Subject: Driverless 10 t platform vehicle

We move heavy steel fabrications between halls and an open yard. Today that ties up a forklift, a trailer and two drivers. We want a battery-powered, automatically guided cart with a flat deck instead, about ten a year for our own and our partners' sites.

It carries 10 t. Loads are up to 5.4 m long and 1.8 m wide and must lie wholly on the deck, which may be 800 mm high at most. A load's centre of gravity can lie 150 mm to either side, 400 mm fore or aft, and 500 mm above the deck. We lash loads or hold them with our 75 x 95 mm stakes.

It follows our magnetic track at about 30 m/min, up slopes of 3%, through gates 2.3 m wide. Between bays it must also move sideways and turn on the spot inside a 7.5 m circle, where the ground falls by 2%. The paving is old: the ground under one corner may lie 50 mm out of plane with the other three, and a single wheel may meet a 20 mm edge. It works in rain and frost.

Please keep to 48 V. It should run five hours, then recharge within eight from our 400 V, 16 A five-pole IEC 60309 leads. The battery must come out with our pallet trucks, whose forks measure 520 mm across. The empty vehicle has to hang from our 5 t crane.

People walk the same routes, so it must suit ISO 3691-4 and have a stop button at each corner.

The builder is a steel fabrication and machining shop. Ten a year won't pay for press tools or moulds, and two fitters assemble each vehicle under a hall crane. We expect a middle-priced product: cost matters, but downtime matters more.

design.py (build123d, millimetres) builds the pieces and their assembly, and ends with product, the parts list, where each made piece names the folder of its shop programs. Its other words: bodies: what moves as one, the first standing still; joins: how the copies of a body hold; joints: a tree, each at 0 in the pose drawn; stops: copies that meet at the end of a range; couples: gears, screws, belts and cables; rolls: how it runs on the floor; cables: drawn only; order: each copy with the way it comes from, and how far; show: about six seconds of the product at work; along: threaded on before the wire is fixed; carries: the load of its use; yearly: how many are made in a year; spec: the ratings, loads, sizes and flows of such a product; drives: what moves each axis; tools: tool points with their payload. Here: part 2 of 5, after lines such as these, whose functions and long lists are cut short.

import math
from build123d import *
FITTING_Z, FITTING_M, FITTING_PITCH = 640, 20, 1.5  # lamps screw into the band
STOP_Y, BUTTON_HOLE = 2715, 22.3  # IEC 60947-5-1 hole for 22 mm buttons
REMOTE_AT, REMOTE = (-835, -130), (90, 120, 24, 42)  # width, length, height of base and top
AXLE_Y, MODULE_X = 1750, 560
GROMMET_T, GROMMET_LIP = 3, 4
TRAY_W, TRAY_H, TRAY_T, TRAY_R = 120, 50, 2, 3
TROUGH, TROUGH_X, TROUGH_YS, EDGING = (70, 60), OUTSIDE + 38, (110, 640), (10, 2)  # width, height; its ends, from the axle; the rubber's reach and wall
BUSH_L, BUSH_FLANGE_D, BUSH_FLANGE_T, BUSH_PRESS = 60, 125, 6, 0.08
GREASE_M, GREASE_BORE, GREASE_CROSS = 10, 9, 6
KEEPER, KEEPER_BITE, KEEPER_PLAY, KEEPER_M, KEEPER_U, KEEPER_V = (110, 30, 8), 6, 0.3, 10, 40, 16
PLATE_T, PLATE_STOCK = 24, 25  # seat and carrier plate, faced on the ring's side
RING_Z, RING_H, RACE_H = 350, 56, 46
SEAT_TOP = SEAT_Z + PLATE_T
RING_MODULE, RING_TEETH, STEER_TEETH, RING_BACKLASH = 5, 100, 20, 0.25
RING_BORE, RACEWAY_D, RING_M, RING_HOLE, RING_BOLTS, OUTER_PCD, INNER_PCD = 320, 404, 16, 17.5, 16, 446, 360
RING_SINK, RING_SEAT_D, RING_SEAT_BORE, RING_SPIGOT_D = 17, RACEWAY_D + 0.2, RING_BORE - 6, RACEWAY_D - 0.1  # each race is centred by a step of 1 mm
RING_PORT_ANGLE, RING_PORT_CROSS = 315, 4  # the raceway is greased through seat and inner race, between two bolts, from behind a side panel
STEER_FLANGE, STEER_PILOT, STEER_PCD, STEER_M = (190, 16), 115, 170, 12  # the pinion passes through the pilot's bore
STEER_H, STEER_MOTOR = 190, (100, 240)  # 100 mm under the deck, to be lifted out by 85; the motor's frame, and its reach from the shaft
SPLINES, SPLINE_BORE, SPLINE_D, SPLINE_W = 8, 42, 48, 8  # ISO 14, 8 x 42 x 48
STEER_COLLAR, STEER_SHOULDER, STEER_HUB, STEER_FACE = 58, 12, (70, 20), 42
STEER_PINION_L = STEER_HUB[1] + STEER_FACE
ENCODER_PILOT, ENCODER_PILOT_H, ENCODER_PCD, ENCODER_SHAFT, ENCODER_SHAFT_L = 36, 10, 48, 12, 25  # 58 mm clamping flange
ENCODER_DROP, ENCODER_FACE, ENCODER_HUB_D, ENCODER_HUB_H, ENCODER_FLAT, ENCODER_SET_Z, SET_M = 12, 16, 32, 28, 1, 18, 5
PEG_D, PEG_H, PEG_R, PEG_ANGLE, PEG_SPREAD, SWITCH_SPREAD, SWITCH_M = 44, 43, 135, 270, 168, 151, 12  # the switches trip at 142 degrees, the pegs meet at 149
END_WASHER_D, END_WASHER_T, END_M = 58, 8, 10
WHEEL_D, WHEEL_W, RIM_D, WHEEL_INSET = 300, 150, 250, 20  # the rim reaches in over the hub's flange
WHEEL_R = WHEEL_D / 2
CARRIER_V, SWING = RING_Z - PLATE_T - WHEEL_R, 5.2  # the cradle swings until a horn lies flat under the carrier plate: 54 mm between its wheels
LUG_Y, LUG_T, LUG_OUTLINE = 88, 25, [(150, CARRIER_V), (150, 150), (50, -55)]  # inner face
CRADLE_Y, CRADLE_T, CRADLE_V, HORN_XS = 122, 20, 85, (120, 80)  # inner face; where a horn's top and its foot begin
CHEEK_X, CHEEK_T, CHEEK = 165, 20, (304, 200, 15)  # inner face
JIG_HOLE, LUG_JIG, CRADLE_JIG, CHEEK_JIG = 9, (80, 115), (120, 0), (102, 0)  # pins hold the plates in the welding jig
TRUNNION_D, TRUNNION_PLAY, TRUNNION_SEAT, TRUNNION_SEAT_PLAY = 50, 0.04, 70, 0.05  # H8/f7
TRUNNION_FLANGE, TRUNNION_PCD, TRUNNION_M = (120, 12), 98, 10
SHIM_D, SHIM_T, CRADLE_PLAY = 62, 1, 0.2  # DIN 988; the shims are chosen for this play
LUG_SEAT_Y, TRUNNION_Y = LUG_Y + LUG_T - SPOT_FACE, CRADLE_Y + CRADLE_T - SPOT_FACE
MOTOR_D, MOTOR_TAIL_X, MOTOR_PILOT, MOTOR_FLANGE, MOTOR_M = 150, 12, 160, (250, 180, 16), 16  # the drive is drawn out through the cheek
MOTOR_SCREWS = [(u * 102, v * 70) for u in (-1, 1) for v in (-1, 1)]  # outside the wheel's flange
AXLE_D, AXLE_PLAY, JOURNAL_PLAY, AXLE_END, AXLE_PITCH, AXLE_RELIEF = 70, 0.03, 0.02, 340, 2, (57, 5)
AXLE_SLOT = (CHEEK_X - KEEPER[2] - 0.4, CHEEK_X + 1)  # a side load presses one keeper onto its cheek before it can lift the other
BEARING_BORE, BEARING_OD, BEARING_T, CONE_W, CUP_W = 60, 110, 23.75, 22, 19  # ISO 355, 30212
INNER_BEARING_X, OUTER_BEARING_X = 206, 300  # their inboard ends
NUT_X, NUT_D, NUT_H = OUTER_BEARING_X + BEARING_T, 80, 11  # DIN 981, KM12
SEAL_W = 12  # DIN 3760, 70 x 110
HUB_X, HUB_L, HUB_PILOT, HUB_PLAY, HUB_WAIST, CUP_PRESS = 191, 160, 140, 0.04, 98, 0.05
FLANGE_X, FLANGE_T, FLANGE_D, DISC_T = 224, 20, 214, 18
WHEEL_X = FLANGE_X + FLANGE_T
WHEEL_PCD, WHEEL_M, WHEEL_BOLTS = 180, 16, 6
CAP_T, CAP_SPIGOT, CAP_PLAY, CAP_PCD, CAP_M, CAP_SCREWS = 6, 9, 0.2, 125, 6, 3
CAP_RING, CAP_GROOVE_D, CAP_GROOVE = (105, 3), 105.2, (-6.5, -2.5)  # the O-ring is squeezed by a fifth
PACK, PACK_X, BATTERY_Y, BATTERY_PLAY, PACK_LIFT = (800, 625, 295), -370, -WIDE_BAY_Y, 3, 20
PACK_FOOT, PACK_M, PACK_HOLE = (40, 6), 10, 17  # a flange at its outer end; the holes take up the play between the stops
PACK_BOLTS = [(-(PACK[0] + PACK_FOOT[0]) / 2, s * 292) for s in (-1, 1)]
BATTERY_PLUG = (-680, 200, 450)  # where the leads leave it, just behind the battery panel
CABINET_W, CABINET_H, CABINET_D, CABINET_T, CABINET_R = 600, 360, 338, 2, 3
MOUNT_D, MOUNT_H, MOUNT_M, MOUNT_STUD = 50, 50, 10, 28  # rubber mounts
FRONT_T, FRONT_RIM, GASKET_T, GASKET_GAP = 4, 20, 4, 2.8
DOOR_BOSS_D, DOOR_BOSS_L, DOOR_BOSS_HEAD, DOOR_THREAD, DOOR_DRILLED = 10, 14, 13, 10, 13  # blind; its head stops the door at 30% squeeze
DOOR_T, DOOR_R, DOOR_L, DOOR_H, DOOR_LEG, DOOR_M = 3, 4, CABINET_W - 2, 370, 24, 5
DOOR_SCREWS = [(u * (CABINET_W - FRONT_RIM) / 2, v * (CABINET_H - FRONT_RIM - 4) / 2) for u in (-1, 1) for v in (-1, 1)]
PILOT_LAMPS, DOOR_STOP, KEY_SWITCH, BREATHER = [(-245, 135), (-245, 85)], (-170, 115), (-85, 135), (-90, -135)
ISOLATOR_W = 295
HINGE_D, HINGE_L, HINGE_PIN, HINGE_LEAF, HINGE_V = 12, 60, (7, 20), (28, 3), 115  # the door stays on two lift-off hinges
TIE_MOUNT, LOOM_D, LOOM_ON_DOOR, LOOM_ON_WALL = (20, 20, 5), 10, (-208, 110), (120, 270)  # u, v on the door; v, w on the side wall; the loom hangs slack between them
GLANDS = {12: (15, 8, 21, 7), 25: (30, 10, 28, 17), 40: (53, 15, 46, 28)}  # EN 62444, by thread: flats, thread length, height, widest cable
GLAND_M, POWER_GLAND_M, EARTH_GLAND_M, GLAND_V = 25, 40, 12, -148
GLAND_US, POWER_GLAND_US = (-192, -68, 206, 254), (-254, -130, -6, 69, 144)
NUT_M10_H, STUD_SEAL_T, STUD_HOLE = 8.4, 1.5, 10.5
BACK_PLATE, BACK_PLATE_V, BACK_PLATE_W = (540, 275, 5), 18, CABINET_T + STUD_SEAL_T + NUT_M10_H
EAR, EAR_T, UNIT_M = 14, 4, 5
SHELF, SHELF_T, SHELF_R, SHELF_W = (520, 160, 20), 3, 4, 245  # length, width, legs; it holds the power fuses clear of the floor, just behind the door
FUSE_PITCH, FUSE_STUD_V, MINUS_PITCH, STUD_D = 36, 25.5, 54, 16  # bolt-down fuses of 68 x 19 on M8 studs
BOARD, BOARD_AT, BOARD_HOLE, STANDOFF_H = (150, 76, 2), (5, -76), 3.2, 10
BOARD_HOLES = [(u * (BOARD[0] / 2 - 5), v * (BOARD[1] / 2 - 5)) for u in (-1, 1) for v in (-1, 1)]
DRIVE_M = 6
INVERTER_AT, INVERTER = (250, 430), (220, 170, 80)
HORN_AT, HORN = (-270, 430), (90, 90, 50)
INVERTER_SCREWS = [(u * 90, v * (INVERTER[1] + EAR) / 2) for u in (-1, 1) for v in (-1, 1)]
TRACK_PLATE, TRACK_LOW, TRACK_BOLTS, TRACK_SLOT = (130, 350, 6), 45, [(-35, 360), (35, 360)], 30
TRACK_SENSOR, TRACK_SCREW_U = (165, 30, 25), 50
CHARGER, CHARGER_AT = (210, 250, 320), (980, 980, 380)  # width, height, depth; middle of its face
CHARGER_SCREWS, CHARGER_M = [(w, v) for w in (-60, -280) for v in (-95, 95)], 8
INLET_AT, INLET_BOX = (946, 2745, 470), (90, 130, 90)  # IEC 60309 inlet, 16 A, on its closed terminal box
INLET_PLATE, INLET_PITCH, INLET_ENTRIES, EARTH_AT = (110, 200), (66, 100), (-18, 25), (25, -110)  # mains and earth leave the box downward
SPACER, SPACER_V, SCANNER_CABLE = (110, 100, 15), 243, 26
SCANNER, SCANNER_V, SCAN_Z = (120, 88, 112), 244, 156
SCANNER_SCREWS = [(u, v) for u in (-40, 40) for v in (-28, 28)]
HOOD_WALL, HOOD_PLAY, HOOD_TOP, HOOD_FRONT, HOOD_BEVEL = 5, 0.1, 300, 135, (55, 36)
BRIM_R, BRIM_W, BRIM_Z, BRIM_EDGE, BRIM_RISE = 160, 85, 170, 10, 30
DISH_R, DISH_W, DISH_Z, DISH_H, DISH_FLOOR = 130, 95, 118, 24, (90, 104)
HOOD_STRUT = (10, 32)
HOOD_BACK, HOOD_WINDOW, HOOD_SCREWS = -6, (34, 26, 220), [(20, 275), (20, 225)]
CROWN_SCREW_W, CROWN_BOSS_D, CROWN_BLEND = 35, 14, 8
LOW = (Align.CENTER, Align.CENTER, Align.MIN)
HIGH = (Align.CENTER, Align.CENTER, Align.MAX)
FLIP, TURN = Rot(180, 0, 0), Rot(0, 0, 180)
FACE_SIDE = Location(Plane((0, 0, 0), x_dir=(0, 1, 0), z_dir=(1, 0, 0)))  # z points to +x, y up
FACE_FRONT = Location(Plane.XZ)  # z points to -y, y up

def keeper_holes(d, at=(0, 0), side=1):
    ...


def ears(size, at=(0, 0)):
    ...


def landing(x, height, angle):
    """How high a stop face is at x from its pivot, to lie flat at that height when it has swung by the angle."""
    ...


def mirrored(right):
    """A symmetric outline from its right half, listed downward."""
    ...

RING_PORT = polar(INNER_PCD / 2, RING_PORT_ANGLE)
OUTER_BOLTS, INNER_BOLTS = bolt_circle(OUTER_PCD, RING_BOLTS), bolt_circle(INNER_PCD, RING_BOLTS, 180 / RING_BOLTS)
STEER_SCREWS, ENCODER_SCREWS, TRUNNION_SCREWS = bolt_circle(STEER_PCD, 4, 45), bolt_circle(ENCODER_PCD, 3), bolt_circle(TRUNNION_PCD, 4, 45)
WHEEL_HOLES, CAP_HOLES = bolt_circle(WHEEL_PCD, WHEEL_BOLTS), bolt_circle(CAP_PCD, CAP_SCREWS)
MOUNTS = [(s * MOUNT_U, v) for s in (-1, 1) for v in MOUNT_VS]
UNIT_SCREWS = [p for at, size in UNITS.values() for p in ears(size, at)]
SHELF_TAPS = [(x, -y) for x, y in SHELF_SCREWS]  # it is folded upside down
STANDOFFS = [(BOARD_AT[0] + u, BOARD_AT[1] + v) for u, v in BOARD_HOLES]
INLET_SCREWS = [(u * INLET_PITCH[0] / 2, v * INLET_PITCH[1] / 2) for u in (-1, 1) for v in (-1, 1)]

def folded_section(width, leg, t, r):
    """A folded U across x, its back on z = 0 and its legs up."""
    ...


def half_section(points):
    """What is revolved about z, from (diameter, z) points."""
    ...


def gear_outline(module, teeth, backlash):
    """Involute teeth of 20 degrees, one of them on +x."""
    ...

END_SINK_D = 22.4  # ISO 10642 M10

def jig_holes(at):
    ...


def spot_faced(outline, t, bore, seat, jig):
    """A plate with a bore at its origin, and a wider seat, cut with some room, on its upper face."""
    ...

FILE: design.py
def make_cradle_side():
    with BuildSketch() as outline:
        horn = [(x, landing(x, CARRIER_V, SWING)) for x in (HORN_XS[0], CHEEK_X)]
        Polygon(*mirrored([(HORN_XS[1], CRADLE_V), *horn, (CHEEK_X, -CRADLE_V)]), align=None)
        fillet([v for v in outline.vertices() if v.Y > 0], 5)
        with Locations(*TRUNNION_SCREWS):
            Circle(TRUNNION_M / 2, mode=Mode.SUBTRACT)
    return spot_faced(outline.sketch, CRADLE_T, TRUNNION_SEAT, TRUNNION_FLANGE[0], CRADLE_JIG)


TRUNNION_TIP, TRUNNION_SHOULDER = LUG_Y + 1 - TRUNNION_Y, LUG_SEAT_Y + BUSH_FLANGE_T + CRADLE_PLAY + SHIM_T - TRUNNION_Y  # from the flange's seat
TRUNNION_JOURNAL, TRUNNION_BODY, TRUNNION_GREASE = TRUNNION_D - TRUNNION_PLAY, TRUNNION_SEAT - TRUNNION_SEAT_PLAY, TRUNNION_TIP + 13
TRUNNION_PROFILE = [(TRUNNION_JOURNAL - 3, TRUNNION_TIP), (TRUNNION_JOURNAL, TRUNNION_TIP + 1.5), (TRUNNION_JOURNAL, TRUNNION_SHOULDER), (TRUNNION_BODY - 2, TRUNNION_SHOULDER),
                    (TRUNNION_BODY, TRUNNION_SHOULDER + 1), (TRUNNION_BODY, 0), (TRUNNION_FLANGE[0], 0), TRUNNION_FLANGE]
TRUNNION_GREASE_DEPTH = TRUNNION_FLANGE[1] - TRUNNION_GREASE + GREASE_CROSS


def make_trunnion():
    with BuildPart() as trunnion:
        revolve(half_section([(0, TRUNNION_TIP), *TRUNNION_PROFILE, (0, TRUNNION_FLANGE[1])]), Axis.Z)
        with Locations(*TRUNNION_SCREWS):
            Hole((TRUNNION_M + 1) / 2)
        with Locations((0, 0, TRUNNION_FLANGE[1])):  # the grease comes out at the journal's side, where it isn't loaded
            Cylinder(GREASE_M / 2, 12, align=HIGH, mode=Mode.SUBTRACT)
            Cylinder(GREASE_BORE / 2, TRUNNION_GREASE_DEPTH, align=HIGH, mode=Mode.SUBTRACT)
        with Locations(Pos(0, 0, TRUNNION_GREASE) * Rot(0, 90, 0)):
            Cylinder(GREASE_CROSS / 2, TRUNNION_D, align=LOW, mode=Mode.SUBTRACT)
    return trunnion.part


def cheek_plate(bore, m, taps):
    with BuildPart() as cheek:
        with BuildSketch():
            RectangleRounded(*CHEEK)
        extrude(amount=CHEEK_T)
        Hole(bore / 2)
        with Locations(*taps):
            Hole(m / 2)
        with Locations(*jig_holes(CHEEK_JIG)):
            Hole(JIG_HOLE / 2)
    return cheek.part


def make_carrier_cheek():
    return cheek_plate(AXLE_D, KEEPER_M, keeper_holes(AXLE_D, side=-1))


def make_drive_cheek():
    return cheek_plate(MOTOR_PILOT, MOTOR_M, MOTOR_SCREWS)


AXLE_BODY_D, JOURNAL_D, CENTRE_D = AXLE_D - AXLE_PLAY, BEARING_BORE - JOURNAL_PLAY, 8
RELIEF_END = NUT_X - 0.25
AXLE_HALF = [(AXLE_BODY_D, INNER_BEARING_X - 2), (AXLE_BODY_D - 1.4, INNER_BEARING_X), (JOURNAL_D, INNER_BEARING_X), (JOURNAL_D, RELIEF_END - AXLE_RELIEF[1]),
             (AXLE_RELIEF[0], RELIEF_END - AXLE_RELIEF[1]), (AXLE_RELIEF[0], RELIEF_END), (BEARING_BORE, RELIEF_END), (BEARING_BORE, AXLE_END - 1.5), (BEARING_BORE - 3, AXLE_END)]


def make_axle():
    with BuildPart() as axle:
        half = [*AXLE_HALF, (CENTRE_D, AXLE_END), (0, AXLE_END - CENTRE_D / 2 / math.tan(math.radians(30)))]
        revolve(half_section([(d, -z) for d, z in half[::-1]] + half), Axis.Z)
        with Locations(*[(0, KEEPER_BITE - AXLE_D / 2, s * sum(AXLE_SLOT) / 2) for s in (-1, 1)]):
            Box(AXLE_D, AXLE_D, AXLE_SLOT[1] - AXLE_SLOT[0], align=(Align.CENTER, Align.MAX, Align.CENTER), mode=Mode.SUBTRACT)
    return axle.part


HUB_D, CUP_SEAT_D = HUB_PILOT - HUB_PLAY, BEARING_OD - CUP_PRESS
HUB_FLANGE = (FLANGE_X - HUB_X, WHEEL_X - HUB_X)
HUB_SHOULDERS = (INNER_BEARING_X + BEARING_T - HUB_X, OUTER_BEARING_X - HUB_X)
HUB_OUTSIDE = [(HUB_D - 2, 0), (HUB_D, 1), (HUB_D, HUB_FLANGE[0]), (FLANGE_D, HUB_FLANGE[0]), (FLANGE_D, HUB_FLANGE[1]), (HUB_D, HUB_FLANGE[1]), (HUB_D, HUB_L - 1), (HUB_D - 2, HUB_L)]
HUB_INSIDE = [(CUP_SEAT_D + 1.2, 0), (CUP_SEAT_D, 1.5), (CUP_SEAT_D, HUB_SHOULDERS[0]), (HUB_WAIST, HUB_SHOULDERS[0]),
              (HUB_WAIST, HUB_SHOULDERS[1]), (CUP_SEAT_D, HUB_SHOULDERS[1]), (CUP_SEAT_D, HUB_L - 1.5), (CUP_SEAT_D + 1.2, HUB_L)]
CAP_THREAD, CAP_DRILLED = 13, 17


def make_hub():
    with BuildPart() as hub:
        revolve(half_section(HUB_OUTSIDE + HUB_INSIDE[::-1]), Axis.Z)
        with Locations(*WHEEL_HOLES):
            Hole(WHEEL_M / 2)
        with Locations(*[(x, y, HUB_L) for x, y in CAP_HOLES]):
            Cylinder(CAP_M / 2, CAP_THREAD, align=HIGH, mode=Mode.SUBTRACT)
            Cylinder((CAP_M - 1) / 2, CAP_DRILLED, align=HIGH, mode=Mode.SUBTRACT)
    return hub.part


CAP_D = HUB_PILOT - 2
CAP_OUTSIDE = [(BEARING_OD - CAP_PLAY - 2, -CAP_SPIGOT), (BEARING_OD - CAP_PLAY, 1 - CAP_SPIGOT), (BEARING_OD - CAP_PLAY, 0), (CAP_D, 0), (CAP_D, CAP_T)]


def make_hub_cap():
    with BuildPart() as cap:
        revolve(half_section([(0, -CAP_SPIGOT), *CAP_OUTSIDE, (0, CAP_T)]), Axis.Z)
        revolve(half_section([(CAP_GROOVE_D, z) for z in CAP_GROOVE] + [(BEARING_OD, z) for z in CAP_GROOVE[::-1]]), Axis.Z, mode=Mode.SUBTRACT)
        with Locations(*CAP_HOLES):
            Hole(3.3)
    return cap.part


# ================================================================ cabinet
def make_cabinet_shell():
    """Back and both sides; x is up."""
    with BuildPart() as shell:
        extrude(folded_section(CABINET_W, CABINET_D, CABINET_T, CABINET_R), CABINET_H / 2, both=True)
        with Locations(*[(v, -u) for u, v in MOUNTS]):
            Hole(STUD_HOLE / 2)
        for m, us in ((GLAND_M, GLAND_US), (POWER_GLAND_M, POWER_GLAND_US)):
            with Locations(*[(GLAND_V, -u) for u in us]):
                Hole((m + 0.4) / 2)
        with Locations(Pos(0, CABINET_W / 2, ISOLATOR_W) * Rot(-90, 0, 0)):
            Cylinder(BUTTON_HOLE / 2, CABINET_T, align=HIGH, mode=Mode.SUBTRACT)
    return shell.part


def make_cabinet_lid():
    with BuildPart() as lid:
        with BuildSketch() as outline:
            Rectangle(CABINET_W - 2 * CABINET_T, CABINET_D - CABINET_T, align=(Align.CENTER, Align.MIN))
            fillet(outline.vertices().group_by(Axis.Y)[0], CABINET_R + 0.3)
        extrude(amount=CABINET_T)
    return lid.part


def door_frame(t, hole):
    with BuildPart() as frame:
        with BuildSketch():
            RectangleRounded(CABINET_W, CABINET_H, 3)
            RectangleRounded(CABINET_W - 2 * FRONT_RIM, CABINET_H - 2 * FRONT_RIM, 15, mode=Mode.SUBTRACT)
        extrude(amount=t)
        with Locations(*DOOR_SCREWS):
            Hole(hole / 2)
    return frame.part


def make_cabinet_front():
    return door_frame(FRONT_T, DOOR_BOSS_D + 0.3)


DOOR_BOSS = [(DOOR_BOSS_D - 1, -DOOR_BOSS_L), (DOOR_BOSS_D, 0.5 - DOOR_BOSS_L), (DOOR_BOSS_D, 0), (DOOR_BOSS_HEAD, 0), (DOOR_BOSS_HEAD, GASKET_GAP)]


def make_door_boss():
    with BuildPart() as boss:
        revolve(half_section([(0, -DOOR_BOSS_L), *DOOR_BOSS, (0, GASKET_GAP)]), Axis.Z)
        with Locations((0, 0, GASKET_GAP)):
            Cylinder(DOOR_M / 2, DOOR_THREAD, align=HIGH, mode=Mode.SUBTRACT)
            Cylinder((DOOR_M - 0.8) / 2, DOOR_DRILLED, align=HIGH, mode=Mode.SUBTRACT)
    return boss.part


def make_door_gasket():
    return door_frame(GASKET_T, DOOR_BOSS_HEAD + 1)


def make_cabinet_door():
    with BuildPart() as door:
        extrude(folded_section(DOOR_H, DOOR_LEG, DOOR_T, DOOR_R), DOOR_L / 2, both=True)
        with Locations(*DOOR_SCREWS):
            Cylinder((DOOR_M + 1) / 2, DOOR_T, align=LOW, mode=Mode.SUBTRACT)
        with Locations(*[(-u, v) for u, v in [*PILOT_LAMPS, DOOR_STOP, KEY_SWITCH, BREATHER]]):
            Hole(BUTTON_HOLE / 2)
    return door.part


def make_mounting_plate():
    with BuildPart() as plate:
        with BuildSketch():
            with Locations((0, BACK_PLATE_V)):
                RectangleRounded(*BACK_PLATE[:2], 10)
        extrude(amount=BACK_PLATE[2])
        for d, places in ((MOUNT_M + 1, MOUNTS), (UNIT_M, UNIT_SCREWS), (3, STANDOFFS)):
            with Locations(*places):
                Hole(d / 2)
    return plate.part


def make_power_shelf():
    with BuildPart() as shelf:
        extrude(folded_section(*SHELF[1:], SHELF_T, SHELF_R), SHELF[0] / 2, both=True)
        with Locations(*SHELF_TAPS):
            Hole(UNIT_M / 2)
    return shelf.part


def make_output_board():
    with BuildPart() as board:
        Box(*BOARD, align=LOW)
        with Locations(*BOARD_HOLES):
            Hole(BOARD_HOLE / 2)
    return board.part


# ================================================================ sensor mounts
def make_track_bracket():
    with BuildPart() as bracket:
        with BuildSketch():
            RectangleRounded(*TRACK_PLATE[:2], 8, align=(Align.CENTER, Align.MIN))
            with Locations(*[(u, z - TRACK_LOW) for u, z in TRACK_BOLTS]):  # sets the sensor's height
                SlotOverall(TRACK_SLOT, 6.6, rotation=90, mode=Mode.SUBTRACT)
        extrude(amount=TRACK_PLATE[2])
        with Locations(*[(s * TRACK_SCREW_U, TRACK_SENSOR[1] / 2) for s in (-1, 1)]):
            Hole(3.3)
    return bracket.part


def make_scanner_spacer():
    with BuildPart() as spacer:
        with BuildSketch():
            RectangleRounded(*SPACER[:2], 8)
        extrude(amount=SPACER[2])
        Hole(SCANNER_CABLE / 2)
        with Locations(*SCANNER_SCREWS):
            Hole(3.3)
    return spacer.part


def make_scanner_hood():
    """Crown, rain brim and lower dish, with the scan slit between them. It stands on z = 0 and looks toward -y."""
    half, z0 = SCANNER[0] / 2 + HOOD_PLAY, DISH_FLOOR[1]
    brim, top, dish = BRIM_Z - z0, HOOD_TOP - z0, DISH_Z - z0
    foot = brim + BRIM_EDGE + 2
    with BuildPart() as crown:
        with BuildSketch(Plane.YZ) as side:
            Polygon((0, foot), (0, top), (HOOD_BEVEL[0] - HOOD_FRONT + 6, top), (6 - HOOD_FRONT, top - HOOD_BEVEL[1]), (-HOOD_FRONT, foot), align=None)
            fillet([v for v in side.vertices() if v.X < -1 and v.Y > foot + 1], 12)
        extrude(amount=half + HOOD_WALL, both=True)
        fillet([edge for edge in crown.edges() if abs(edge.center().X) > half and edge.center().Y < -1 and edge.center().Z > foot + 1], CROWN_BLEND)
    with BuildPart() as hood:
        with Locations(*[(s * (half + HOOD_STRUT[0] / 2), HOOD_BACK - HOOD_STRUT[1] / 2, 2) for s in (-1, 1)]):  # struts, behind the scanner's protective field
            Box(*HOOD_STRUT, brim + BRIM_RISE - 7, align=LOW)
        revolve(Pos(0, -DISH_W, 2) * half_section([(2 * DISH_FLOOR[0], 0), (2 * DISH_R - 6, 0), (2 * DISH_R - 6, dish)]), Axis((0, -DISH_W, 0), (0, 0, 1)), mode=Mode.SUBTRACT)
        revolve(Pos(0, -BRIM_W) * half_section([(0, brim + BRIM_RISE), (0, brim + BRIM_RISE - HOOD_WALL), (2 * half, brim + BRIM_RISE - HOOD_WALL), (2 * (BRIM_R - HOOD_WALL), brim + BRIM_EDGE - HOOD_WALL),
                                                (2 * (BRIM_R - HOOD_WALL), brim), (2 * BRIM_R, brim), (2 * BRIM_R, brim + BRIM_EDGE - 3), (2 * BRIM_R - 8, brim + BRIM_EDGE), (2 * half, brim + BRIM_RISE)]), Axis((0, -BRIM_W, 0), (0, 0, 1)))
        revolve(Pos(0, -DISH_W) * half_section([(0, 0), (2 * DISH_FLOOR[0], 0), (2 * DISH_R - 6, dish), (2 * DISH_R, dish + 4), (2 * DISH_R, dish + DISH_H), (2 * (DISH_R - HOOD_WALL), dish + DISH_H),
                                                (2 * (DISH_R - HOOD_WALL), dish + HOOD_WALL), (2 * DISH_FLOOR[0], HOOD_WALL), (0, HOOD_WALL)]), Axis((0, -DISH_W, 0), (0, 0, 1)))
        add(crown.part)
        with BuildSketch(Plane.YZ):  # room for the scanner
            Polygon((20, brim), (20, top - HOOD_WALL), (HOOD_BEVEL[0] - HOOD_FRONT + 8, top - HOOD_WALL), (11 - HOOD_FRONT, top - HOOD_BEVEL[1] - 3), (7 - HOOD_FRONT, brim), align=None)
        extrude(amount=half, both=True, mode=Mode.SUBTRACT)
        with Locations((0, -CROWN_SCREW_W, top)):  # a boss reaches down to the scanner
            boss = HOOD_TOP - SCANNER_V - SCANNER[1] / 2 - HOOD_PLAY
            Cylinder(CROWN_BOSS_D / 2, boss, align=HIGH)
            Cylinder(2.75, boss, align=HIGH, mode=Mode.SUBTRACT)
        split(bisect_by=Plane.XZ.offset(HOOD_BACK))
        with Locations((0, -HOOD_FRONT, HOOD_WINDOW[2] - z0)):
            Box(HOOD_WINDOW[0], 30, HOOD_WINDOW[1], mode=Mode.SUBTRACT)
        with Locations(*[Pos(0, -w, z - z0) * Rot(0, 90, 0) for w, z in HOOD_SCREWS]):
            Hole(2.75)
        with Locations((0, -DISH_W - 50)):  # drain
            Cylinder(6, HOOD_WALL, align=LOW, mode=Mode.SUBTRACT)
    return hood.part


# ================================================================ bought: fasteners
def cap_screw(d, length):
    head, key = {5: (8.5, 4), 6: (10, 5), 8: (13, 6), 10: (16, 8), 12: (18, 10), 16: (24, 14)}[d]
    with BuildPart() as screw:
        revolve(half_section([(0, -length), (d - 1.2, -length), (d, 0.6 - length), (d, 0), (head, 0), (head, 0.9 * d), (head - 0.2 * d, d), (0, d)]), Axis.Z)
        with BuildSketch(Plane.XY.offset(d)):
            RegularPolygon(key / 2, 6, major_radius=False)
        extrude(amount=-0.55 * d, mode=Mode.SUBTRACT)
    return screw.part


def button_screw(d, length):
    head, high, key = {3: (5.7, 1.65, 2), 4: (7.6, 2.2, 2.5), 5: (9.5, 2.75, 3), 6: (10.5, 3.3, 4), 8: (14, 4.4, 5)}[d]
    with BuildPart() as screw:
        with BuildSketch(Plane.XZ):
            with BuildLine():
                Polyline((0.62 * key, high), (0, high), (0, -length), (d / 2 - 0.6, -length), (d / 2, 0.6 - length), (d / 2, 0), (head / 2, 0), (head / 2, 0.15 * high))
                RadiusArc((head / 2, 0.15 * high), (0.62 * key, high), -0.55 * head)
            make_face()
        revolve(axis=Axis.Z)
        with BuildSketch(Plane.XY.offset(high)):
            RegularPolygon(key / 2, 6, major_radius=False)
        extrude(amount=-0.6 * high, mode=Mode.SUBTRACT)
    return screw.part


def hex_bolt(d, length):
    flats, high = {10: (16, 6.4), 16: (24, 10)}[d]
    with BuildPart() as bolt:
        with BuildSketch():
            RegularPolygon(flats / 2, 6, major_radius=False)
        extrude(amount=high)
        revolve(half_section([(0, -length), (d - 1.2, -length), (d, 0.6 - length), (d, 0), (0, 0)]), Axis.Z)
    return bolt.part


def hex_nut(d, flats, high):
    with BuildPart() as nut:
        with BuildSketch():
            RegularPolygon(flats / 2, 6, major_radius=False)
            Circle(d / 2, mode=Mode.SUBTRACT)
        extrude(amount=high)
    return nut.part


def make_end_screw():
    with BuildPart() as screw:
        revolve(half_section([(0, -25), (END_M - 2, -25), (END_M, -24), (END_M, (END_M - END_SINK_D) / 2), (END_SINK_D, 0), (0, 0)]), Axis.Z)
        with BuildSketch():
            RegularPolygon(3, 6, major_radius=False)
        extrude(amount=-4.4, mode=Mode.SUBTRACT)
    return screw.part


def make_set_screw():
    with BuildPart() as screw:
        revolve(half_section([(0, -10), (SET_M - 1.2, -10), (SET_M, -9.4), (SET_M, 0), (0, 0)]), Axis.Z)
        with BuildSketch():
            RegularPolygon(1.25, 6, major_radius=False)
        extrude(amount=-3.9, mode=Mode.SUBTRACT)
    return screw.part


WASHER_T, PACK_WASHER_D, PACK_WASHER_T = 1.6, 28, 4


def washer(outside, bore, t):
    with BuildPart() as ring:
        Cylinder(outside / 2, t, align=LOW)
        Hole(bore / 2)
    return ring.part


def make_guard_washer():
    with BuildPart() as washer:
        Cylinder(9, WASHER_T, align=LOW)
        fillet(washer.edges().filter_by(GeomType.CIRCLE).sort_by(Axis.Z)[-1], 0.2 * WASHER_T)
        Hole(3.2)
    return washer.part


LUG_B, PALM_T, LUG_END, LUG_TUBE, LUG_BARREL, LOCK_WASHER_T = 8.5, 1.7, 15.75, 4.8, 7, 0.6


def make_earth_lug():
    with BuildPart() as lug:
        with BuildSketch():
            Circle(LUG_B / 2)
            with Locations((LUG_B / 4, 0)):
                Rectangle(LUG_B / 2 + 0.2, LUG_B)
            Circle(2.65, mode=Mode.SUBTRACT)
        extrude(amount=PALM_T)
        with BuildSketch(Plane.YZ.offset(LUG_B / 2)):  # the flat palm opens into the tube
            with Locations((0, PALM_T / 2)):
                RectangleRounded(LUG_B, PALM_T, 0.2 * PALM_T)
        with BuildSketch(Plane.YZ.offset(LUG_END - LUG_BARREL)):
            with Locations((0, LUG_TUBE / 2)):
                RectangleRounded(LUG_TUBE, LUG_TUBE, LUG_TUBE / 2 - 0.02)
        loft()
        with Locations(Pos(LUG_END, 0, LUG_TUBE / 2) * Rot(0, 90, 0)):
            Cylinder(LUG_TUBE / 2, LUG_BARREL, align=HIGH)
            Cylinder(1.55, LUG_BARREL, align=HIGH, mode=Mode.SUBTRACT)
        with Locations((LUG_END - LUG_BARREL + 1.3, 0, LUG_TUBE)):  # to see that the wire is home
            Cylinder(0.8, LUG_TUBE, mode=Mode.SUBTRACT)
    return lug.part


def make_lock_washer():
    with BuildPart() as washer:
        Cylinder(5, LOCK_WASHER_T, align=LOW)
        Hole(2.65)
        with PolarLocations(5, 11):
            Box(2, 0.8, LOCK_WASHER_T, align=LOW, mode=Mode.SUBTRACT)
    return washer.part


STUD_SEAL_ID, STUD_SEAL_WEB, STUD_SEAL_OD, STUD_SEAL_LIP = 10.7, 12.6, 16, 0.22


def make_stud_seal_ring():
    with BuildPart() as ring:
        Cylinder(STUD_SEAL_OD / 2, STUD_SEAL_T, align=LOW)
        Hole(STUD_SEAL_WEB / 2)
    return ring.part


def make_stud_seal_lip():
    rise = STUD_SEAL_WEB - STUD_SEAL_ID
    lower = [(STUD_SEAL_ID, 0.3 * STUD_SEAL_T), (STUD_SEAL_ID + rise / 4, -STUD_SEAL_LIP), (STUD_SEAL_ID + rise / 2, -STUD_SEAL_LIP), (STUD_SEAL_WEB, 0)]
    with BuildPart() as lip:
        revolve(half_section(lower + [(d, STUD_SEAL_T - z) for d, z in lower[::-1]]), Axis.Z)
    return lip.part


def make_standoff():
    with BuildPart() as standoff:
        with BuildSketch():
            RegularPolygon(2.75, 6, major_radius=False)
        extrude(amount=STANDOFF_H)
        Cylinder(1.5, 6, align=HIGH)
        with Locations((0, 0, STANDOFF_H)):
            Cylinder(1.5, 6, align=HIGH, mode=Mode.SUBTRACT)
    return standoff.part


def hinge_half(side):
    """Half a barrel about z, with its leaf along x; the lower half, side -1, has the pin."""
    with BuildPart() as half:
        with BuildSketch():
            Circle(HINGE_D / 2)
            with Locations((-side * HINGE_LEAF[0] / 2, (HINGE_LEAF[1] - HINGE_D) / 2)):
                Rectangle(*HINGE_LEAF)
        extrude(amount=side * HINGE_L / 2)
        if side < 0:
            Cylinder(HINGE_PIN[0] / 2, HINGE_PIN[1], align=LOW)
            chamfer(half.edges().group_by(Axis.Z)[-1], 1)
        else:
            Cylinder(HINGE_PIN[0] / 2 + 0.1, HINGE_PIN[1] + 2, align=LOW, mode=Mode.SUBTRACT)
    return half.part


def make_grease_nipple():
    with BuildPart() as nipple:
        Cylinder(GREASE_M / 2, 5.5, align=HIGH)
        chamfer(nipple.edges().group_by(Axis.Z)[0], 0.6)
        with BuildSketch():
            RegularPolygon(5.5, 6, major_radius=False, rotation=30)
        extrude(amount=3)
        revolve(half_section([(0, 3), (6, 3), (4.9, 4.4), (4.9, 5.8), (6.5, 6.8), (6.5, 7.9), (3.2, 10.5), (0, 10.5)]), Axis.Z)
        with Locations((0, 0, 10.5)):
            Cylinder(1, 1, mode=Mode.SUBTRACT)
            with Locations((0, 0, -0.9)):
                Sphere(0.9)  # the ball that closes it
        with Locations((0, 0, -5.5)):
            Cylinder(1.25, 8.5, align=LOW, mode=Mode.SUBTRACT)
    return nipple.part


# ================================================================ bought: running gear
def make_ring_outer_race():
    with BuildPart() as race:
        extrude(gear_outline(RING_MODULE, RING_TEETH, RING_BACKLASH), RACE_H, dir=(0, 0, 1))
        Hole(RACEWAY_D / 2 + 0.05)
        revolve(half_section([(RACEWAY_D, RING_H / 2 - 8), (RACEWAY_D + 12.2, RING_H / 2), (RACEWAY_D, RING_H / 2 + 8)]), Axis.Z, mode=Mode.SUBTRACT)
        with Locations(*[(x, y, RACE_H) for x, y in OUTER_BOLTS]):
            CounterBoreHole(RING_HOLE / 2, 12.5, RING_SINK)
    return race.part


def make_ring_inner_race():
    with BuildPart() as race:
        revolve(half_section([(RING_BORE, RING_H - RACE_H), (RACEWAY_D, RING_H - RACE_H), (RACEWAY_D, RING_H / 2 - 7.9), (RACEWAY_D + 12, RING_H / 2), (RACEWAY_D, RING_H / 2 + 7.9), (RACEWAY_D, RING_H), (RING_BORE, RING_H)]), Axis.Z)
        with Locations(*INNER_BOLTS):
            Hole(RING_M / 2)
        with Locations((*RING_PORT, RING_H)):
            Cylinder(GREASE_CROSS / 2, RING_H / 2 + GREASE_CROSS, align=HIGH, mode=Mode.SUBTRACT)
        with Locations(Pos(*RING_PORT, RING_H / 2) * Rot(0, 0, RING_PORT_ANGLE) * Rot(0, 90, 0)):
            Cylinder(RING_PORT_CROSS / 2, RACEWAY_D - INNER_PCD, align=LOW, mode=Mode.SUBTRACT)
    return race.part


RACE_DS = (91, 101)  # the cup's raceway


def make_bearing_cup():
    with BuildPart() as cup:
        revolve(half_section([(RACE_DS[0], 0), (BEARING_OD - 3, 0), (BEARING_OD, 1.5), (BEARING_OD, CUP_W), (RACE_DS[1], CUP_W)]), Axis.Z)
    return cup.part


def make_bearing_cone():
    low, rise = BEARING_T - CONE_W, (RACE_DS[1] - RACE_DS[0]) / CUP_W
    with BuildPart() as cone:
        revolve(half_section([(BEARING_BORE, low), (72, low), (72, low + 1.5), (RACE_DS[0] - 0.06 + rise * (low + 1.5), low + 1.5), (RACE_DS[1] - 0.06, CUP_W), (82, CUP_W + 1.5), (82, BEARING_T),
                              (BEARING_BORE + 3, BEARING_T), (BEARING_BORE, BEARING_T - 1.5)]), Axis.Z)
    return cone.part


def make_hub_seal():
    with BuildPart() as seal:
        revolve(half_section([(76, 0), (BEARING_OD - 2, 0), (BEARING_OD, 1), (BEARING_OD, SEAL_W - 1), (BEARING_OD - 2, SEAL_W), (100, SEAL_W), (100, 3.5), (78, 3.5), (78, 11), (75, 11), (AXLE_BODY_D, 8.5), (75, 3.5)]), Axis.Z)
    return seal.part


def o_ring(bore, cord):
    with BuildPart() as ring:
        Torus((bore + cord) / 2, cord / 2)
    return ring.part


def make_axle_nut():
    with BuildPart() as nut:
        revolve(half_section([(BEARING_BORE, 0), (NUT_D - 7, 0), (NUT_D, 3), (NUT_D, NUT_H), (BEARING_BORE, NUT_H)]), Axis.Z)
        with PolarLocations(NUT_D / 2, 4):
            Box(6, 7, NUT_H, align=LOW, mode=Mode.SUBTRACT)
    return nut.part

def make_wheel_centre():
    with BuildPart() as centre:
        revolve(half_section([(HUB_PILOT + 2, 0), (RIM_D - 26, 0), (RIM_D - 20, -WHEEL_INSET), (RIM_D, -WHEEL_INSET), (RIM_D, WHEEL_W - WHEEL_INSET), (RIM_D - 18, WHEEL_W - WHEEL_INSET),
                              (RIM_D - 26, DISC_T + 5), (RIM_D - 36, DISC_T), (HUB_PILOT, DISC_T), (HUB_PILOT, 1)]), Axis.Z)
        with Locations(*WHEEL_HOLES):
            Hole(RING_HOLE / 2)
    return centre.part


def make_wheel_tread():
    with BuildPart() as tread:
        Cylinder(WHEEL_R, WHEEL_W, align=LOW)
        fillet(tread.edges().filter_by(GeomType.CIRCLE), 6)
        Hole(RIM_D / 2)
    return tread.part


SHAFT_ROOT, PILOT_PLAY, MOTOR_PLAY = 30, 0.03, 0.1  # the gearmotors' pilots are H8/f8
MOTOR_FACE, MOTOR_FLAT = CHEEK_X + CHEEK_T, 52
MOTOR_OUTLETS = [((8, MOTOR_FLAT + 14, 32), 28), ((24, MOTOR_FLAT + 14, 64), 16)]  # place and diameter: the M20 gland of the motor's lead; the M12 socket of encoder and brake
SPINDLE_D, SPINDLE_END, SEAL_X, NOSE_X = 110, 340, 208, 360  # its taper rollers stand either side of the tread's middle


def make_traction_gearmotor():
    """Encoder, brake and servo, the flange, and the spindle that holds the planetary gears; z runs out from the steering axis."""
    with BuildPart() as motor:
        revolve(half_section([(0, MOTOR_TAIL_X), (MOTOR_D - 8, MOTOR_TAIL_X), (MOTOR_D, MOTOR_TAIL_X + 4), (MOTOR_D, CHEEK_X), (MOTOR_PILOT - 2, CHEEK_X), (MOTOR_PILOT - MOTOR_PLAY, CHEEK_X + 1),
                              (MOTOR_PILOT - MOTOR_PLAY, SEAL_X - 0.1), (SPINDLE_D, SEAL_X - 0.1), (SPINDLE_D, SPINDLE_END), (0, SPINDLE_END)]), Axis.Z)
        with BuildSketch(Plane.XY.offset(MOTOR_FACE)):
            RectangleRounded(*MOTOR_FLANGE[:2], 20)
            with Locations(*MOTOR_SCREWS):
                Circle(RING_HOLE / 2, mode=Mode.SUBTRACT)
        extrude(amount=MOTOR_FLANGE[2])
        with Locations((0, 0, 122)):
            with PolarLocations(MOTOR_D / 2, 18):  # cooling flutes
                Box(10, 10, 66, mode=Mode.SUBTRACT)
        with Locations((0, MOTOR_FLAT)):  # gland and socket stay within the pilot's diameter
            Box(MOTOR_D, MOTOR_D, 80, align=(Align.CENTER, Align.MIN, Align.MIN), mode=Mode.SUBTRACT)
        for at, d in MOTOR_OUTLETS:
            with Locations(Pos(at) * Rot(-90, 0, 0)):
                Cylinder(d / 2, at[1] - MOTOR_FLAT, align=HIGH)
    return motor.part


def make_traction_shaft():
    """The wheel drive's turning housing, with the wheel's flange, two oil plugs, and the cap that frees it for towing."""
    with BuildPart() as shaft:
        revolve(half_section([(SPINDLE_D + 0.1, SEAL_X), (MOTOR_PILOT, SEAL_X), (MOTOR_PILOT, FLANGE_X), (FLANGE_D, FLANGE_X), (FLANGE_D, WHEEL_X), (HUB_D, WHEEL_X), (HUB_D, NOSE_X - 1), (HUB_D - 2, NOSE_X),
                              (44, NOSE_X), (40, NOSE_X + 10), (0, NOSE_X + 10), (0, SPINDLE_END + 0.1), (SPINDLE_D + 0.1, SPINDLE_END + 0.1)]), Axis.Z)
        with Locations(*WHEEL_HOLES):
            Hole(WHEEL_M / 2)
        with BuildSketch(Plane.XY.offset(NOSE_X)):
            with PolarLocations(48, 2, angular_range=180):
                RegularPolygon(8.5, 6, major_radius=False)
        extrude(amount=6)
    return shaft.part


STEER_OUTLETS = [((170, 0, STEER_MOTOR[0] - STEER_H + 14), 28), ((212, 0, STEER_MOTOR[0] - STEER_H + 14), 16)]  # under the motor: the M20 gland of its lead; the M12 socket of encoder and brake


def make_steering_gearmotor():
    """Planetary stages with a bevel stage on top, and the servo lying along x; the shaft points along +z."""
    frame, reach = STEER_MOTOR
    with BuildPart() as motor:
        revolve(half_section([(0, -STEER_H), (128, -STEER_H), (140, 6 - STEER_H), (140, -STEER_FLANGE[1]), (STEER_FLANGE[0], -STEER_FLANGE[1]), (STEER_FLANGE[0], 0), (STEER_PILOT - MOTOR_PLAY, 0),
                              (STEER_PILOT - MOTOR_PLAY, 9), (STEER_PILOT - 2, 10), (STEER_COLLAR + 0.1, 10), (STEER_COLLAR + 0.1, -SHAFT_ROOT), (0, -SHAFT_ROOT)]), Axis.Z)
        with Locations(*STEER_SCREWS):
            Hole((STEER_M + 1.5) / 2)
        with BuildSketch(Plane.YZ.offset(reach)) as section:
            with Locations((0, frame / 2 - STEER_H)):
                Rectangle(frame, frame)
            chamfer(section.vertices(), 12)
        extrude(amount=-reach)
        for at, d in STEER_OUTLETS:
            with Locations(at):
                Cylinder(d / 2, 14, align=HIGH)
    return motor.part


def make_steering_shaft():
    root, end = SPLINE_BORE - 0.03, STEER_SHOULDER + STEER_PINION_L - 1
    with BuildPart() as shaft:
        revolve(half_section([(0, 0.1 - SHAFT_ROOT), (STEER_COLLAR, 0.1 - SHAFT_ROOT), (STEER_COLLAR, STEER_SHOULDER), (root, STEER_SHOULDER), (root, end - 1), (root - 2, end),
                              (END_M, end), (END_M, end - 22), (0, end - 22)]), Axis.Z)
        with BuildSketch(Plane.XY.offset(STEER_SHOULDER)):
            with PolarLocations(SPLINE_BORE / 2, SPLINES):
                Rectangle(SPLINE_D - SPLINE_BORE - 0.6, SPLINE_W - 0.04)
        extrude(amount=STEER_PINION_L - 2)
    return shaft.part


ENCODER_PLUG = (-44, 0, -50)


def make_steering_encoder():
    with BuildPart() as encoder:
        revolve(half_section([(0, -66), (54, -66), (58, -64), (58, 0), (ENCODER_PILOT - PILOT_PLAY, 0), (ENCODER_PILOT - PILOT_PLAY, ENCODER_PILOT_H - 0.5),
                              (ENCODER_PILOT - 1, ENCODER_PILOT_H), (ENCODER_SHAFT + 0.05, ENCODER_PILOT_H), (ENCODER_SHAFT + 0.05, -10), (0, -10)]), Axis.Z)
        with Locations(Pos(ENCODER_PLUG) * Rot(0, 90, 0)):
            Cylinder(7, 18, align=LOW)
        with Locations(*ENCODER_SCREWS):
            Cylinder(2, 9, align=HIGH, mode=Mode.SUBTRACT)
    return encoder.part


def make_encoder_shaft():
    end = ENCODER_PILOT_H + ENCODER_SHAFT_L
    with BuildPart() as shaft:
        revolve(half_section([(0, -9.9), (ENCODER_SHAFT - 0.02, -9.9), (ENCODER_SHAFT - 0.02, end - 0.5), (ENCODER_SHAFT - 1, end), (0, end)]), Axis.Z)
        with Locations((ENCODER_SHAFT / 2 - ENCODER_FLAT, 0, end)):
            Box(5, ENCODER_SHAFT, 20, align=(Align.MIN, Align.CENTER, Align.MAX), mode=Mode.SUBTRACT)
    return shaft.part


PEG_Z = RING_Z - PLATE_T + PLATE_STOCK
SWITCH_DROP, SWITCH_TOP = SEAT_TOP - PEG_Z - PEG_H - 2, 27


def make_limit_switch():
    with BuildPart() as switch:
        with Locations((0, 0, SWITCH_TOP)):
            Cylinder(SWITCH_M / 2, SWITCH_TOP + SWITCH_DROP, align=HIGH)
        with BuildSketch():
            RegularPolygon(8.5, 6, major_radius=False)
        extrude(amount=4)
    return switch.part


def stud_plate(d, m, stud):
    with BuildPart() as plate:
        revolve(half_section([(0, -stud), (m - 2, -stud), (m, 1 - stud), (m, 0), (d - 0.6, 0), (d - 0.6, 2.5), (0, 2.5)]), Axis.Z)
    return plate.part


def rubber_block(d, high):
    with BuildPart() as rubber:
        with Locations((0, 0, 2.5)):
            Cylinder(d / 2, high, align=LOW)
    return rubber.part


def round_grommet(hole, t):
    bore, lip = hole - 2 * GROMMET_T, hole + 2 * GROMMET_LIP
    with BuildPart() as ring:
        revolve(half_section([(bore, -GROMMET_T), (lip, -GROMMET_T), (lip, 0), (hole, 0), (hole, t), (lip, t), (lip, t + GROMMET_T), (bore, t + GROMMET_T)]), Axis.Z)
    return ring.part


def grommet(opening, t):
    w, h, r = opening
    with BuildPart() as ring:
        with BuildSketch():
            RectangleRounded(w, h, r)
        extrude(amount=t)
        with BuildSketch(Plane.XY.offset(-GROMMET_T), Plane.XY.offset(t)):
            RectangleRounded(w + 2 * GROMMET_LIP, h + 2 * GROMMET_LIP, r + GROMMET_LIP)
        extrude(amount=GROMMET_T)
        with BuildSketch():
            RectangleRounded(w - 2 * GROMMET_T, h - 2 * GROMMET_T, r - GROMMET_T)
        extrude(amount=t + GROMMET_T, both=True, mode=Mode.SUBTRACT)
    return ring.part


def make_trough_edging():
    """It grips the trough's end, which lies at x = 0."""
    reach, wall = EDGING
    with BuildPart() as strip:
        extrude(Pos(wall, 0, -wall) * folded_section(TROUGH[0] + 2 * wall, TROUGH[1] + wall, TRAY_T + 2 * wall, TRAY_R - wall), reach + wall, dir=(-1, 0, 0))
        extrude(folded_section(*TROUGH, TRAY_T, TRAY_R), reach, dir=(-1, 0, 0), mode=Mode.SUBTRACT)
    return strip.part


# ================================================================ bought: electrics
def make_battery():
    w, d, h = PACK
    with BuildPart() as battery:
        Box(w - 4, d - 4, h, align=LOW)
        with Locations((0, 0, h - 20), (0, 0, 0)):  # lid and base
            Box(w, d, 20, align=LOW)
        with Locations((-w / 2, 0)):
            Box(PACK_FOOT[0], d, PACK_FOOT[1], align=(Align.MAX, Align.CENTER, Align.MIN))
        with Locations(*PACK_BOLTS):
            Hole(PACK_HOLE / 2)
        with BuildSketch(*[Plane.XZ.offset(s * (d / 2 - 30)) for s in (-1, 1)]):  # lifting eyes, open on both sides
            with Locations(*[(s * (w / 2 - 70), h) for s in (-1, 1)]):
                SlotOverall(130, 70, rotation=90)
                with Locations((0, 30)):
                    Circle(20, mode=Mode.SUBTRACT)
        extrude(amount=5, both=True)
        with Locations((BATTERY_PLUG[0] - PACK_X, BATTERY_PLUG[1] - BATTERY_Y, h)):  # DIN 43589 connector, with pilot contacts
            Box(70, 100, 66, align=(Align.MAX, Align.CENTER, Align.MIN))
    return battery.part


def flanged_unit(size, hole, fins=0, sockets=(), terminals=0):
    """A case on a base with two ears; terminal rows and sockets (u, v, diameter) look along +z."""
    w, h, d = size
    with BuildPart() as unit:
        with BuildSketch():
            RectangleRounded(w + 2 * EAR, h, 4)
        extrude(amount=EAR_T)
        with BuildSketch():
            RectangleRounded(w, h, 5)
        extrude(amount=d)
        with Locations(*ears(size)):
            Hole(hole / 2)
        with Locations((0, 0, d)):
            if fins:
                with GridLocations(w / (fins + 1), 0, fins, 1):
                    Box(w / (fins + 1) / 2, h - 24, 8, align=HIGH, mode=Mode.SUBTRACT)
            if terminals:
                with GridLocations(w / (terminals + 1), h - 18, terminals, 2):
                    Box(w / (terminals + 1) / 2, 8, 8, align=HIGH, mode=Mode.SUBTRACT)
            for u, v, across in sockets:
                with Locations((u, v)):
                    Cylinder(across / 2, SOCKET_H, align=LOW)
    return unit.part


def row(count, pitch):
    return [pitch * (k - (count - 1) / 2) for k in range(count)]


def fuse_block(size, ways):
    """Fuses side by side, each from the bus along -y to its own stud at +y; the last stud on the bus feeds it."""
    us = row(ways + 1, FUSE_PITCH)
    with BuildPart() as block:
        add(flanged_unit(size, 5.5, sockets=[(u, -FUSE_STUD_V, STUD_D) for u in us] + [(u, FUSE_STUD_V, STUD_D) for u in us[:-1]]))
        with Locations(*[(u, 0, size[2]) for u in us[:-1]]):
            Box(19, 29, SOCKET_H, align=LOW)
    return block.part


SOCKET_H = 10
MOTOR_PLUG_M, MOTOR_PLUG_D, MOTOR_PLUG_L = 40, 46, 90
# 16 across is M12, for signals only; 32 is M27 for a trunk; 40 is M40 for a motor, 75 A; 44 takes a feed of 2 x 25 mm2, 160 A
STEER_SOCKETS = {"feed": (70, 28, 44), "onward": (-70, 28, 44), "motor": (70, -34, MOTOR_PLUG_M),
                 **{name: (25 * k - 80, -30, 16) for k, name in enumerate(("box", "inverter", "switch 1", "switch 0", "feedback"))}}
BOX_SOCKETS = {"trunk": (30, 28, 32), "onward": (-20, 28, 32), "drive": (75, 28, 16), "angle": (88, -30, 16), "speed": (-75, 28, 16), **{k: (60 - 30 * k, -30, 16) for k in range(5)}}
INVERTER_OUTS = [(-66, 20, 16), (52, 40, MOTOR_PLUG_M), (-14, 40, MOTOR_PLUG_M), (-66, 60, 16)]  # in its side: v, w, diameter
INVERTER_BUS, INVERTER_CAN, INVERTER_SPEED = (-75, -20), (-50, 50), (-85, 50)


def make_motor_plug():
    """Coupling nut, shell and cable clamp; it stands on the drive's face."""
    with BuildPart() as plug:
        revolve(half_section([(MOTOR_PLUG_M, 0), (MOTOR_PLUG_D, 0), (MOTOR_PLUG_D, 28), (42, 30), (42, 70), (30, 76), (30, MOTOR_PLUG_L), (12.4, MOTOR_PLUG_L), (12.4, 30), (0, 30),
                              (0, SOCKET_H + 1), (MOTOR_PLUG_M, SOCKET_H + 1)]), Axis.Z)
    return plug.part


def make_traction_inverter():
    w, h, d = INVERTER
    with BuildPart() as unit:
        with BuildSketch():
            RectangleRounded(w, h + 2 * EAR, 6)
        extrude(amount=EAR_T)
        with BuildSketch():
            RectangleRounded(w, h, 8)
        extrude(amount=d)
        with Locations(*INVERTER_SCREWS):
            Hole(3.3)
        with Locations((45, 0, d)):
            with GridLocations(14, 0, 8, 1):
                Box(7, h - 24, 14, align=HIGH, mode=Mode.SUBTRACT)
        for v, out, across in INVERTER_OUTS:
            with Locations(Pos(w / 2, v, out) * Rot(0, 90, 0)):
                Cylinder(across / 2, SOCKET_H, align=LOW)
        with Locations((*INVERTER_BUS, d)):
            Cylinder(22, SOCKET_H, align=LOW)
        with Locations((*INVERTER_CAN, d), (*INVERTER_SPEED, d)):
            Cylinder(8, SOCKET_H, align=LOW)
    return unit.part


def make_horn():
    w, h, d = HORN
    with BuildPart() as horn:
        with BuildSketch():
            RectangleRounded(w + 2 * EAR, 30, 6)
        extrude(amount=EAR_T)
        revolve(half_section([(0, 0), (w, 0), (w, d), (w - 6, d), (30, 20), (24, 20), (20, d - 8), (0, d - 8)]), Axis.Z)
        with Locations(*ears(HORN)):
            Hole(3.3)
    return horn.part


def make_charger():
    w, h, d = CHARGER
    with BuildPart() as charger:
        Box(w, h, d, align=HIGH)
        with Locations((0, h / 2 - 35)):
            Box(100, 40, 4, align=HIGH, mode=Mode.SUBTRACT)  # display
        with Locations((0, -20)):
            Box(w - 40, 150, 3, align=LOW)  # service flap
        with Locations((-w / 2, 0, -d / 2)):
            with GridLocations(0, 22, 1, 10):
                Box(16, 10, d - 60, mode=Mode.SUBTRACT)
        with Locations(*[Pos(w / 2, v, z) * Rot(0, 90, 0) for z, v in CHARGER_SCREWS]):
            Cylinder(CHARGER_M / 2, 14, align=HIGH, mode=Mode.SUBTRACT)
    return charger.part


ENTRY_DEPTH = 14
ENTRIES = [((u, -INLET_BOX[1] / 2, -INLET_BOX[2] / 2), m) for u, m in zip(INLET_ENTRIES, (GLAND_M, EARTH_GLAND_M))]


def make_mains_inlet():
    """The lid, on z = 0, carries the shroud and its pins; the terminals lie in the box behind it."""
    w, h, d = INLET_BOX
    with BuildPart() as inlet:
        with BuildSketch():
            RectangleRounded(w, h, 8)
        extrude(amount=-15)
        with BuildSketch():
            RectangleRounded(w - 2, h, 8)
        extrude(amount=-d)
        revolve(half_section([(49.5, 0), (62, 0), (62, 4), (56, 4), (56, 40), (49.5, 40)]), Axis.Z)
        with PolarLocations(13, 5, start_angle=270):
            Cylinder(2.5, 36, align=LOW)
        with Locations(*[(u, v, -d) for u, v in INLET_SCREWS]):
            Cylinder(UNIT_M / 2, 10, align=LOW, mode=Mode.SUBTRACT)
        for at, m in ENTRIES:
            with Locations(Pos(at) * Rot(90, 0, 0)):
                Cylinder(m / 2, ENTRY_DEPTH, align=HIGH, mode=Mode.SUBTRACT)
    return inlet.part


def make_track_sensor():
    with BuildPart() as sensor:
        Box(*TRACK_SENSOR, align=LOW)
        fillet(sensor.edges().group_by(Axis.Z)[-1], 3)
        with GridLocations(2 * TRACK_SCREW_U, 0, 2, 1):
            Cylinder(DRIVE_M / 2, 10, align=LOW, mode=Mode.SUBTRACT)
    return sensor.part


SCAN_W, SCANNER_PLUG = 65, 45  # the optics' axis; the plug's length


def make_scanner():
    w, h, d = SCANNER
    with BuildPart() as scanner:
        with BuildSketch(Plane.YZ):
            Polygon((-h / 2, 0), (h / 2, 0), (h / 2, d - 42), (h / 2 - 30, d), (-h / 2, d), align=None)
        extrude(amount=w / 2, both=True)
        with Locations((0, SPACER_V - SCANNER_V)):  # plug
            Cylinder(10, SCANNER_PLUG, align=HIGH)
        with Locations(*[(u, v + SPACER_V - SCANNER_V) for u, v in SCANNER_SCREWS]):
            Cylinder(DRIVE_M / 2, 12, align=LOW, mode=Mode.SUBTRACT)
        with Locations(*[Pos(s * w / 2, z - SCANNER_V, at) * Rot(0, s * 90, 0) for s in (-1, 1) for at, z in HOOD_SCREWS], Pos(0, h / 2, CROWN_SCREW_W) * Rot(-90, 0, 0)):
            Cylinder(UNIT_M / 2, 10, align=HIGH, mode=Mode.SUBTRACT)
    return scanner.part


def make_scanner_optics():
    with BuildPart() as optics:
        revolve(half_section([(0, 0), (92, 0), (92, -18), (72, SCAN_Z - 20 - SCANNER_V + SCANNER[1] / 2), (0, SCAN_Z - 20 - SCANNER_V + SCANNER[1] / 2)]), Axis.Z)
    return optics.part


BUTTON_M, BUTTON_STEM, BUTTON_DEEP = 22, 20, 45
PILOT_STEM = DOOR_T + BUTTON_DEEP


def make_stop_body():
    with BuildPart() as body:
        revolve(half_section([(0, -BUTTON_STEM), (BUTTON_M, -BUTTON_STEM), (BUTTON_M, 0), (60, 0), (60, 5), (40, 10), (34, 22), (18.2, 22), (18.2, 8), (0, 8)]), Axis.Z)
    return body.part


def make_stop_head():
    with BuildPart() as head:
        with Locations((0, 0, 30)):
            Cylinder(20, 18, align=LOW)
        fillet(head.edges().group_by(Axis.Z)[-1], 8)
        with Locations((0, 0, 14)):
            Cylinder(9.08, 16, align=LOW)
    return head.part


def make_contact_block():
    """It screws onto a 22 mm operator from behind the panel."""
    with BuildPart() as block:
        Cylinder(15, 10, align=HIGH)
        with Locations((0, 0, -10)):
            Box(30, 30, BUTTON_DEEP - 10, align=HIGH)
        Cylinder(BUTTON_M / 2, BUTTON_STEM, align=HIGH, mode=Mode.SUBTRACT)
    return block.part


CONTACT_D, CONTACT_L, CONTACT_RING, CONTACT_GROOVE = 41, 50, (30, 2), (29.6, 35, 1.5)  # the O-ring is squeezed by a quarter


def make_contact_unit():
    """A closed contact housing. It screws onto a stop button from behind and seals on the button's plate; its M12 socket looks along -z."""
    with BuildPart() as unit:
        Cylinder(CONTACT_D / 2, CONTACT_L - 14, align=HIGH)
        with BuildSketch():
            RegularPolygon(16, 6, major_radius=False)
        extrude(amount=-CONTACT_L)
        Cylinder(8, CONTACT_L + SOCKET_H, align=HIGH)
        inside, outside, deep = CONTACT_GROOVE
        revolve(half_section([(inside, 0), (outside, 0), (outside, -deep), (inside, -deep)]), Axis.Z, mode=Mode.SUBTRACT)
        Cylinder(BUTTON_M / 2, BUTTON_STEM, align=HIGH, mode=Mode.SUBTRACT)
    return unit.part


def make_tie_mount():
    with BuildPart() as mount:
        with BuildSketch():
            RectangleRounded(*TIE_MOUNT[:2], 2)
        extrude(amount=TIE_MOUNT[2])
        with Locations((0, 0, TIE_MOUNT[2] / 2)):  # the tie's slot
            Box(TIE_MOUNT[0], 5, 1.5, mode=Mode.SUBTRACT)
    return mount.part


def panel_operator(head, grip=None, stem=BUTTON_STEM):
    """A 22 mm fitting with a head of (diameter, height), and a grip of (length, width, height) on it."""
    with BuildPart() as operator:
        Cylinder(head[0] / 2, head[1], align=LOW)
        fillet(operator.edges().group_by(Axis.Z)[-1], 2)
        Cylinder(BUTTON_M / 2, stem, align=HIGH)
        if grip:
            with BuildSketch(Plane.XY.offset(head[1])):
                SlotOverall(*grip[:2], rotation=90)
            extrude(amount=grip[2])
    return operator.part


def make_isolator_body():
    with BuildPart() as body:
        Box(64, 64, 70, align=HIGH)
        fillet(body.edges().filter_by(Axis.Z), 6)
        Cylinder(BUTTON_M / 2, BUTTON_STEM, align=HIGH, mode=Mode.SUBTRACT)
    return body.part


FITTING_STUD, LENS_D, LENS_Z = 14, 80, 33


def make_lamp_base():
    with BuildPart() as base:
        revolve(half_section([(0, -FITTING_STUD), (FITTING_M, -FITTING_STUD), (FITTING_M, 0), (44, 0), (44, 14), (84, 22), (84, LENS_Z + 3), (LENS_D, LENS_Z + 3), (LENS_D, LENS_Z), (0, LENS_Z)]), Axis.Z)
    return base.part


def make_lamp_lens():
    with BuildPart() as lens:
        Cylinder(LENS_D / 2, 27, align=LOW)
        fillet(lens.edges().group_by(Axis.Z)[-1], 12)
    return lens.part


def make_radio_module():
    with BuildPart() as radio:
        with BuildSketch():
            RectangleRounded(110, 110, 12)
        extrude(amount=16)
        fillet(radio.edges().group_by(Axis.Z)[-1], 5)
        Cylinder(FITTING_M / 2, FITTING_STUD, align=HIGH)
    return radio.part


def make_remote_base():
    with BuildPart() as base:
        with BuildSketch():
            RectangleRounded(*REMOTE[:2], 14)
        extrude(amount=REMOTE[2])
    return base.part


def make_remote_top():
    with BuildPart() as top:
        with BuildSketch():
            RectangleRounded(REMOTE[0] - 4, REMOTE[1] - 4, 12)
        extrude(amount=REMOTE[3])
        fillet(top.edges().group_by(Axis.Z)[-1], 6)
        with Locations((0, 0, REMOTE[3])):
            Box(REMOTE[0] - 28, REMOTE[1] - 28, 24, align=HIGH, mode=Mode.SUBTRACT)
            with GridLocations(0, 50, 1, 2):  # joysticks inside the guard rim
                Cylinder(8, 24, align=HIGH)
    return top.part


def gland(m):
    flats, stem, high, bore = GLANDS[m]
    with BuildPart() as body:
        with BuildSketch():
            RegularPolygon(flats / 2, 6, major_radius=False)
        extrude(amount=high / 4)
        revolve(half_section([(0, -stem), (m, -stem), (m, 0), (flats - 1, 0), (flats - 1, 0.8 * high), (0.8 * flats, high), (0, high)]), Axis.Z)
        Hole(bore / 2 + 0.2)
    return body.part


# ================================================================ places
ENDS = [Location(), TURN]  # the rear half is the front half turned round
FACE_BACK = TURN * FACE_FRONT
UPRIGHT = Location(Plane((0, 0, 0), x_dir=(0, 0, 1), z_dir=(0, 1, 0)))  # x up, z along +y
BEAMS = [end * Pos(0, -AXLE_Y) for end in ENDS]
CORNERS = [beam * side for beam in BEAMS for side in ENDS]  # +x toward a module, +y toward its bulkhead
MODULES = [corner * Pos(MODULE_X, 0) for corner in CORNERS]
HUBS = [module * side * Pos(0, 0, WHEEL_R) * FACE_SIDE for module in MODULES for side in ENDS]
DRIVEN, IDLE = HUBS[0:2] + HUBS[4:6], HUBS[2:4] + HUBS[6:8]  # two modules on a diagonal drive and brake, so that it also crabs and stops straight
SWINGS = [module * side * Pos(0, 0, WHEEL_R) * FACE_BACK for module in MODULES for side in ENDS]  # z runs out along the pendulum's axis
TRUNNIONS = [swing * Pos(0, 0, TRUNNION_Y) for swing in SWINGS]
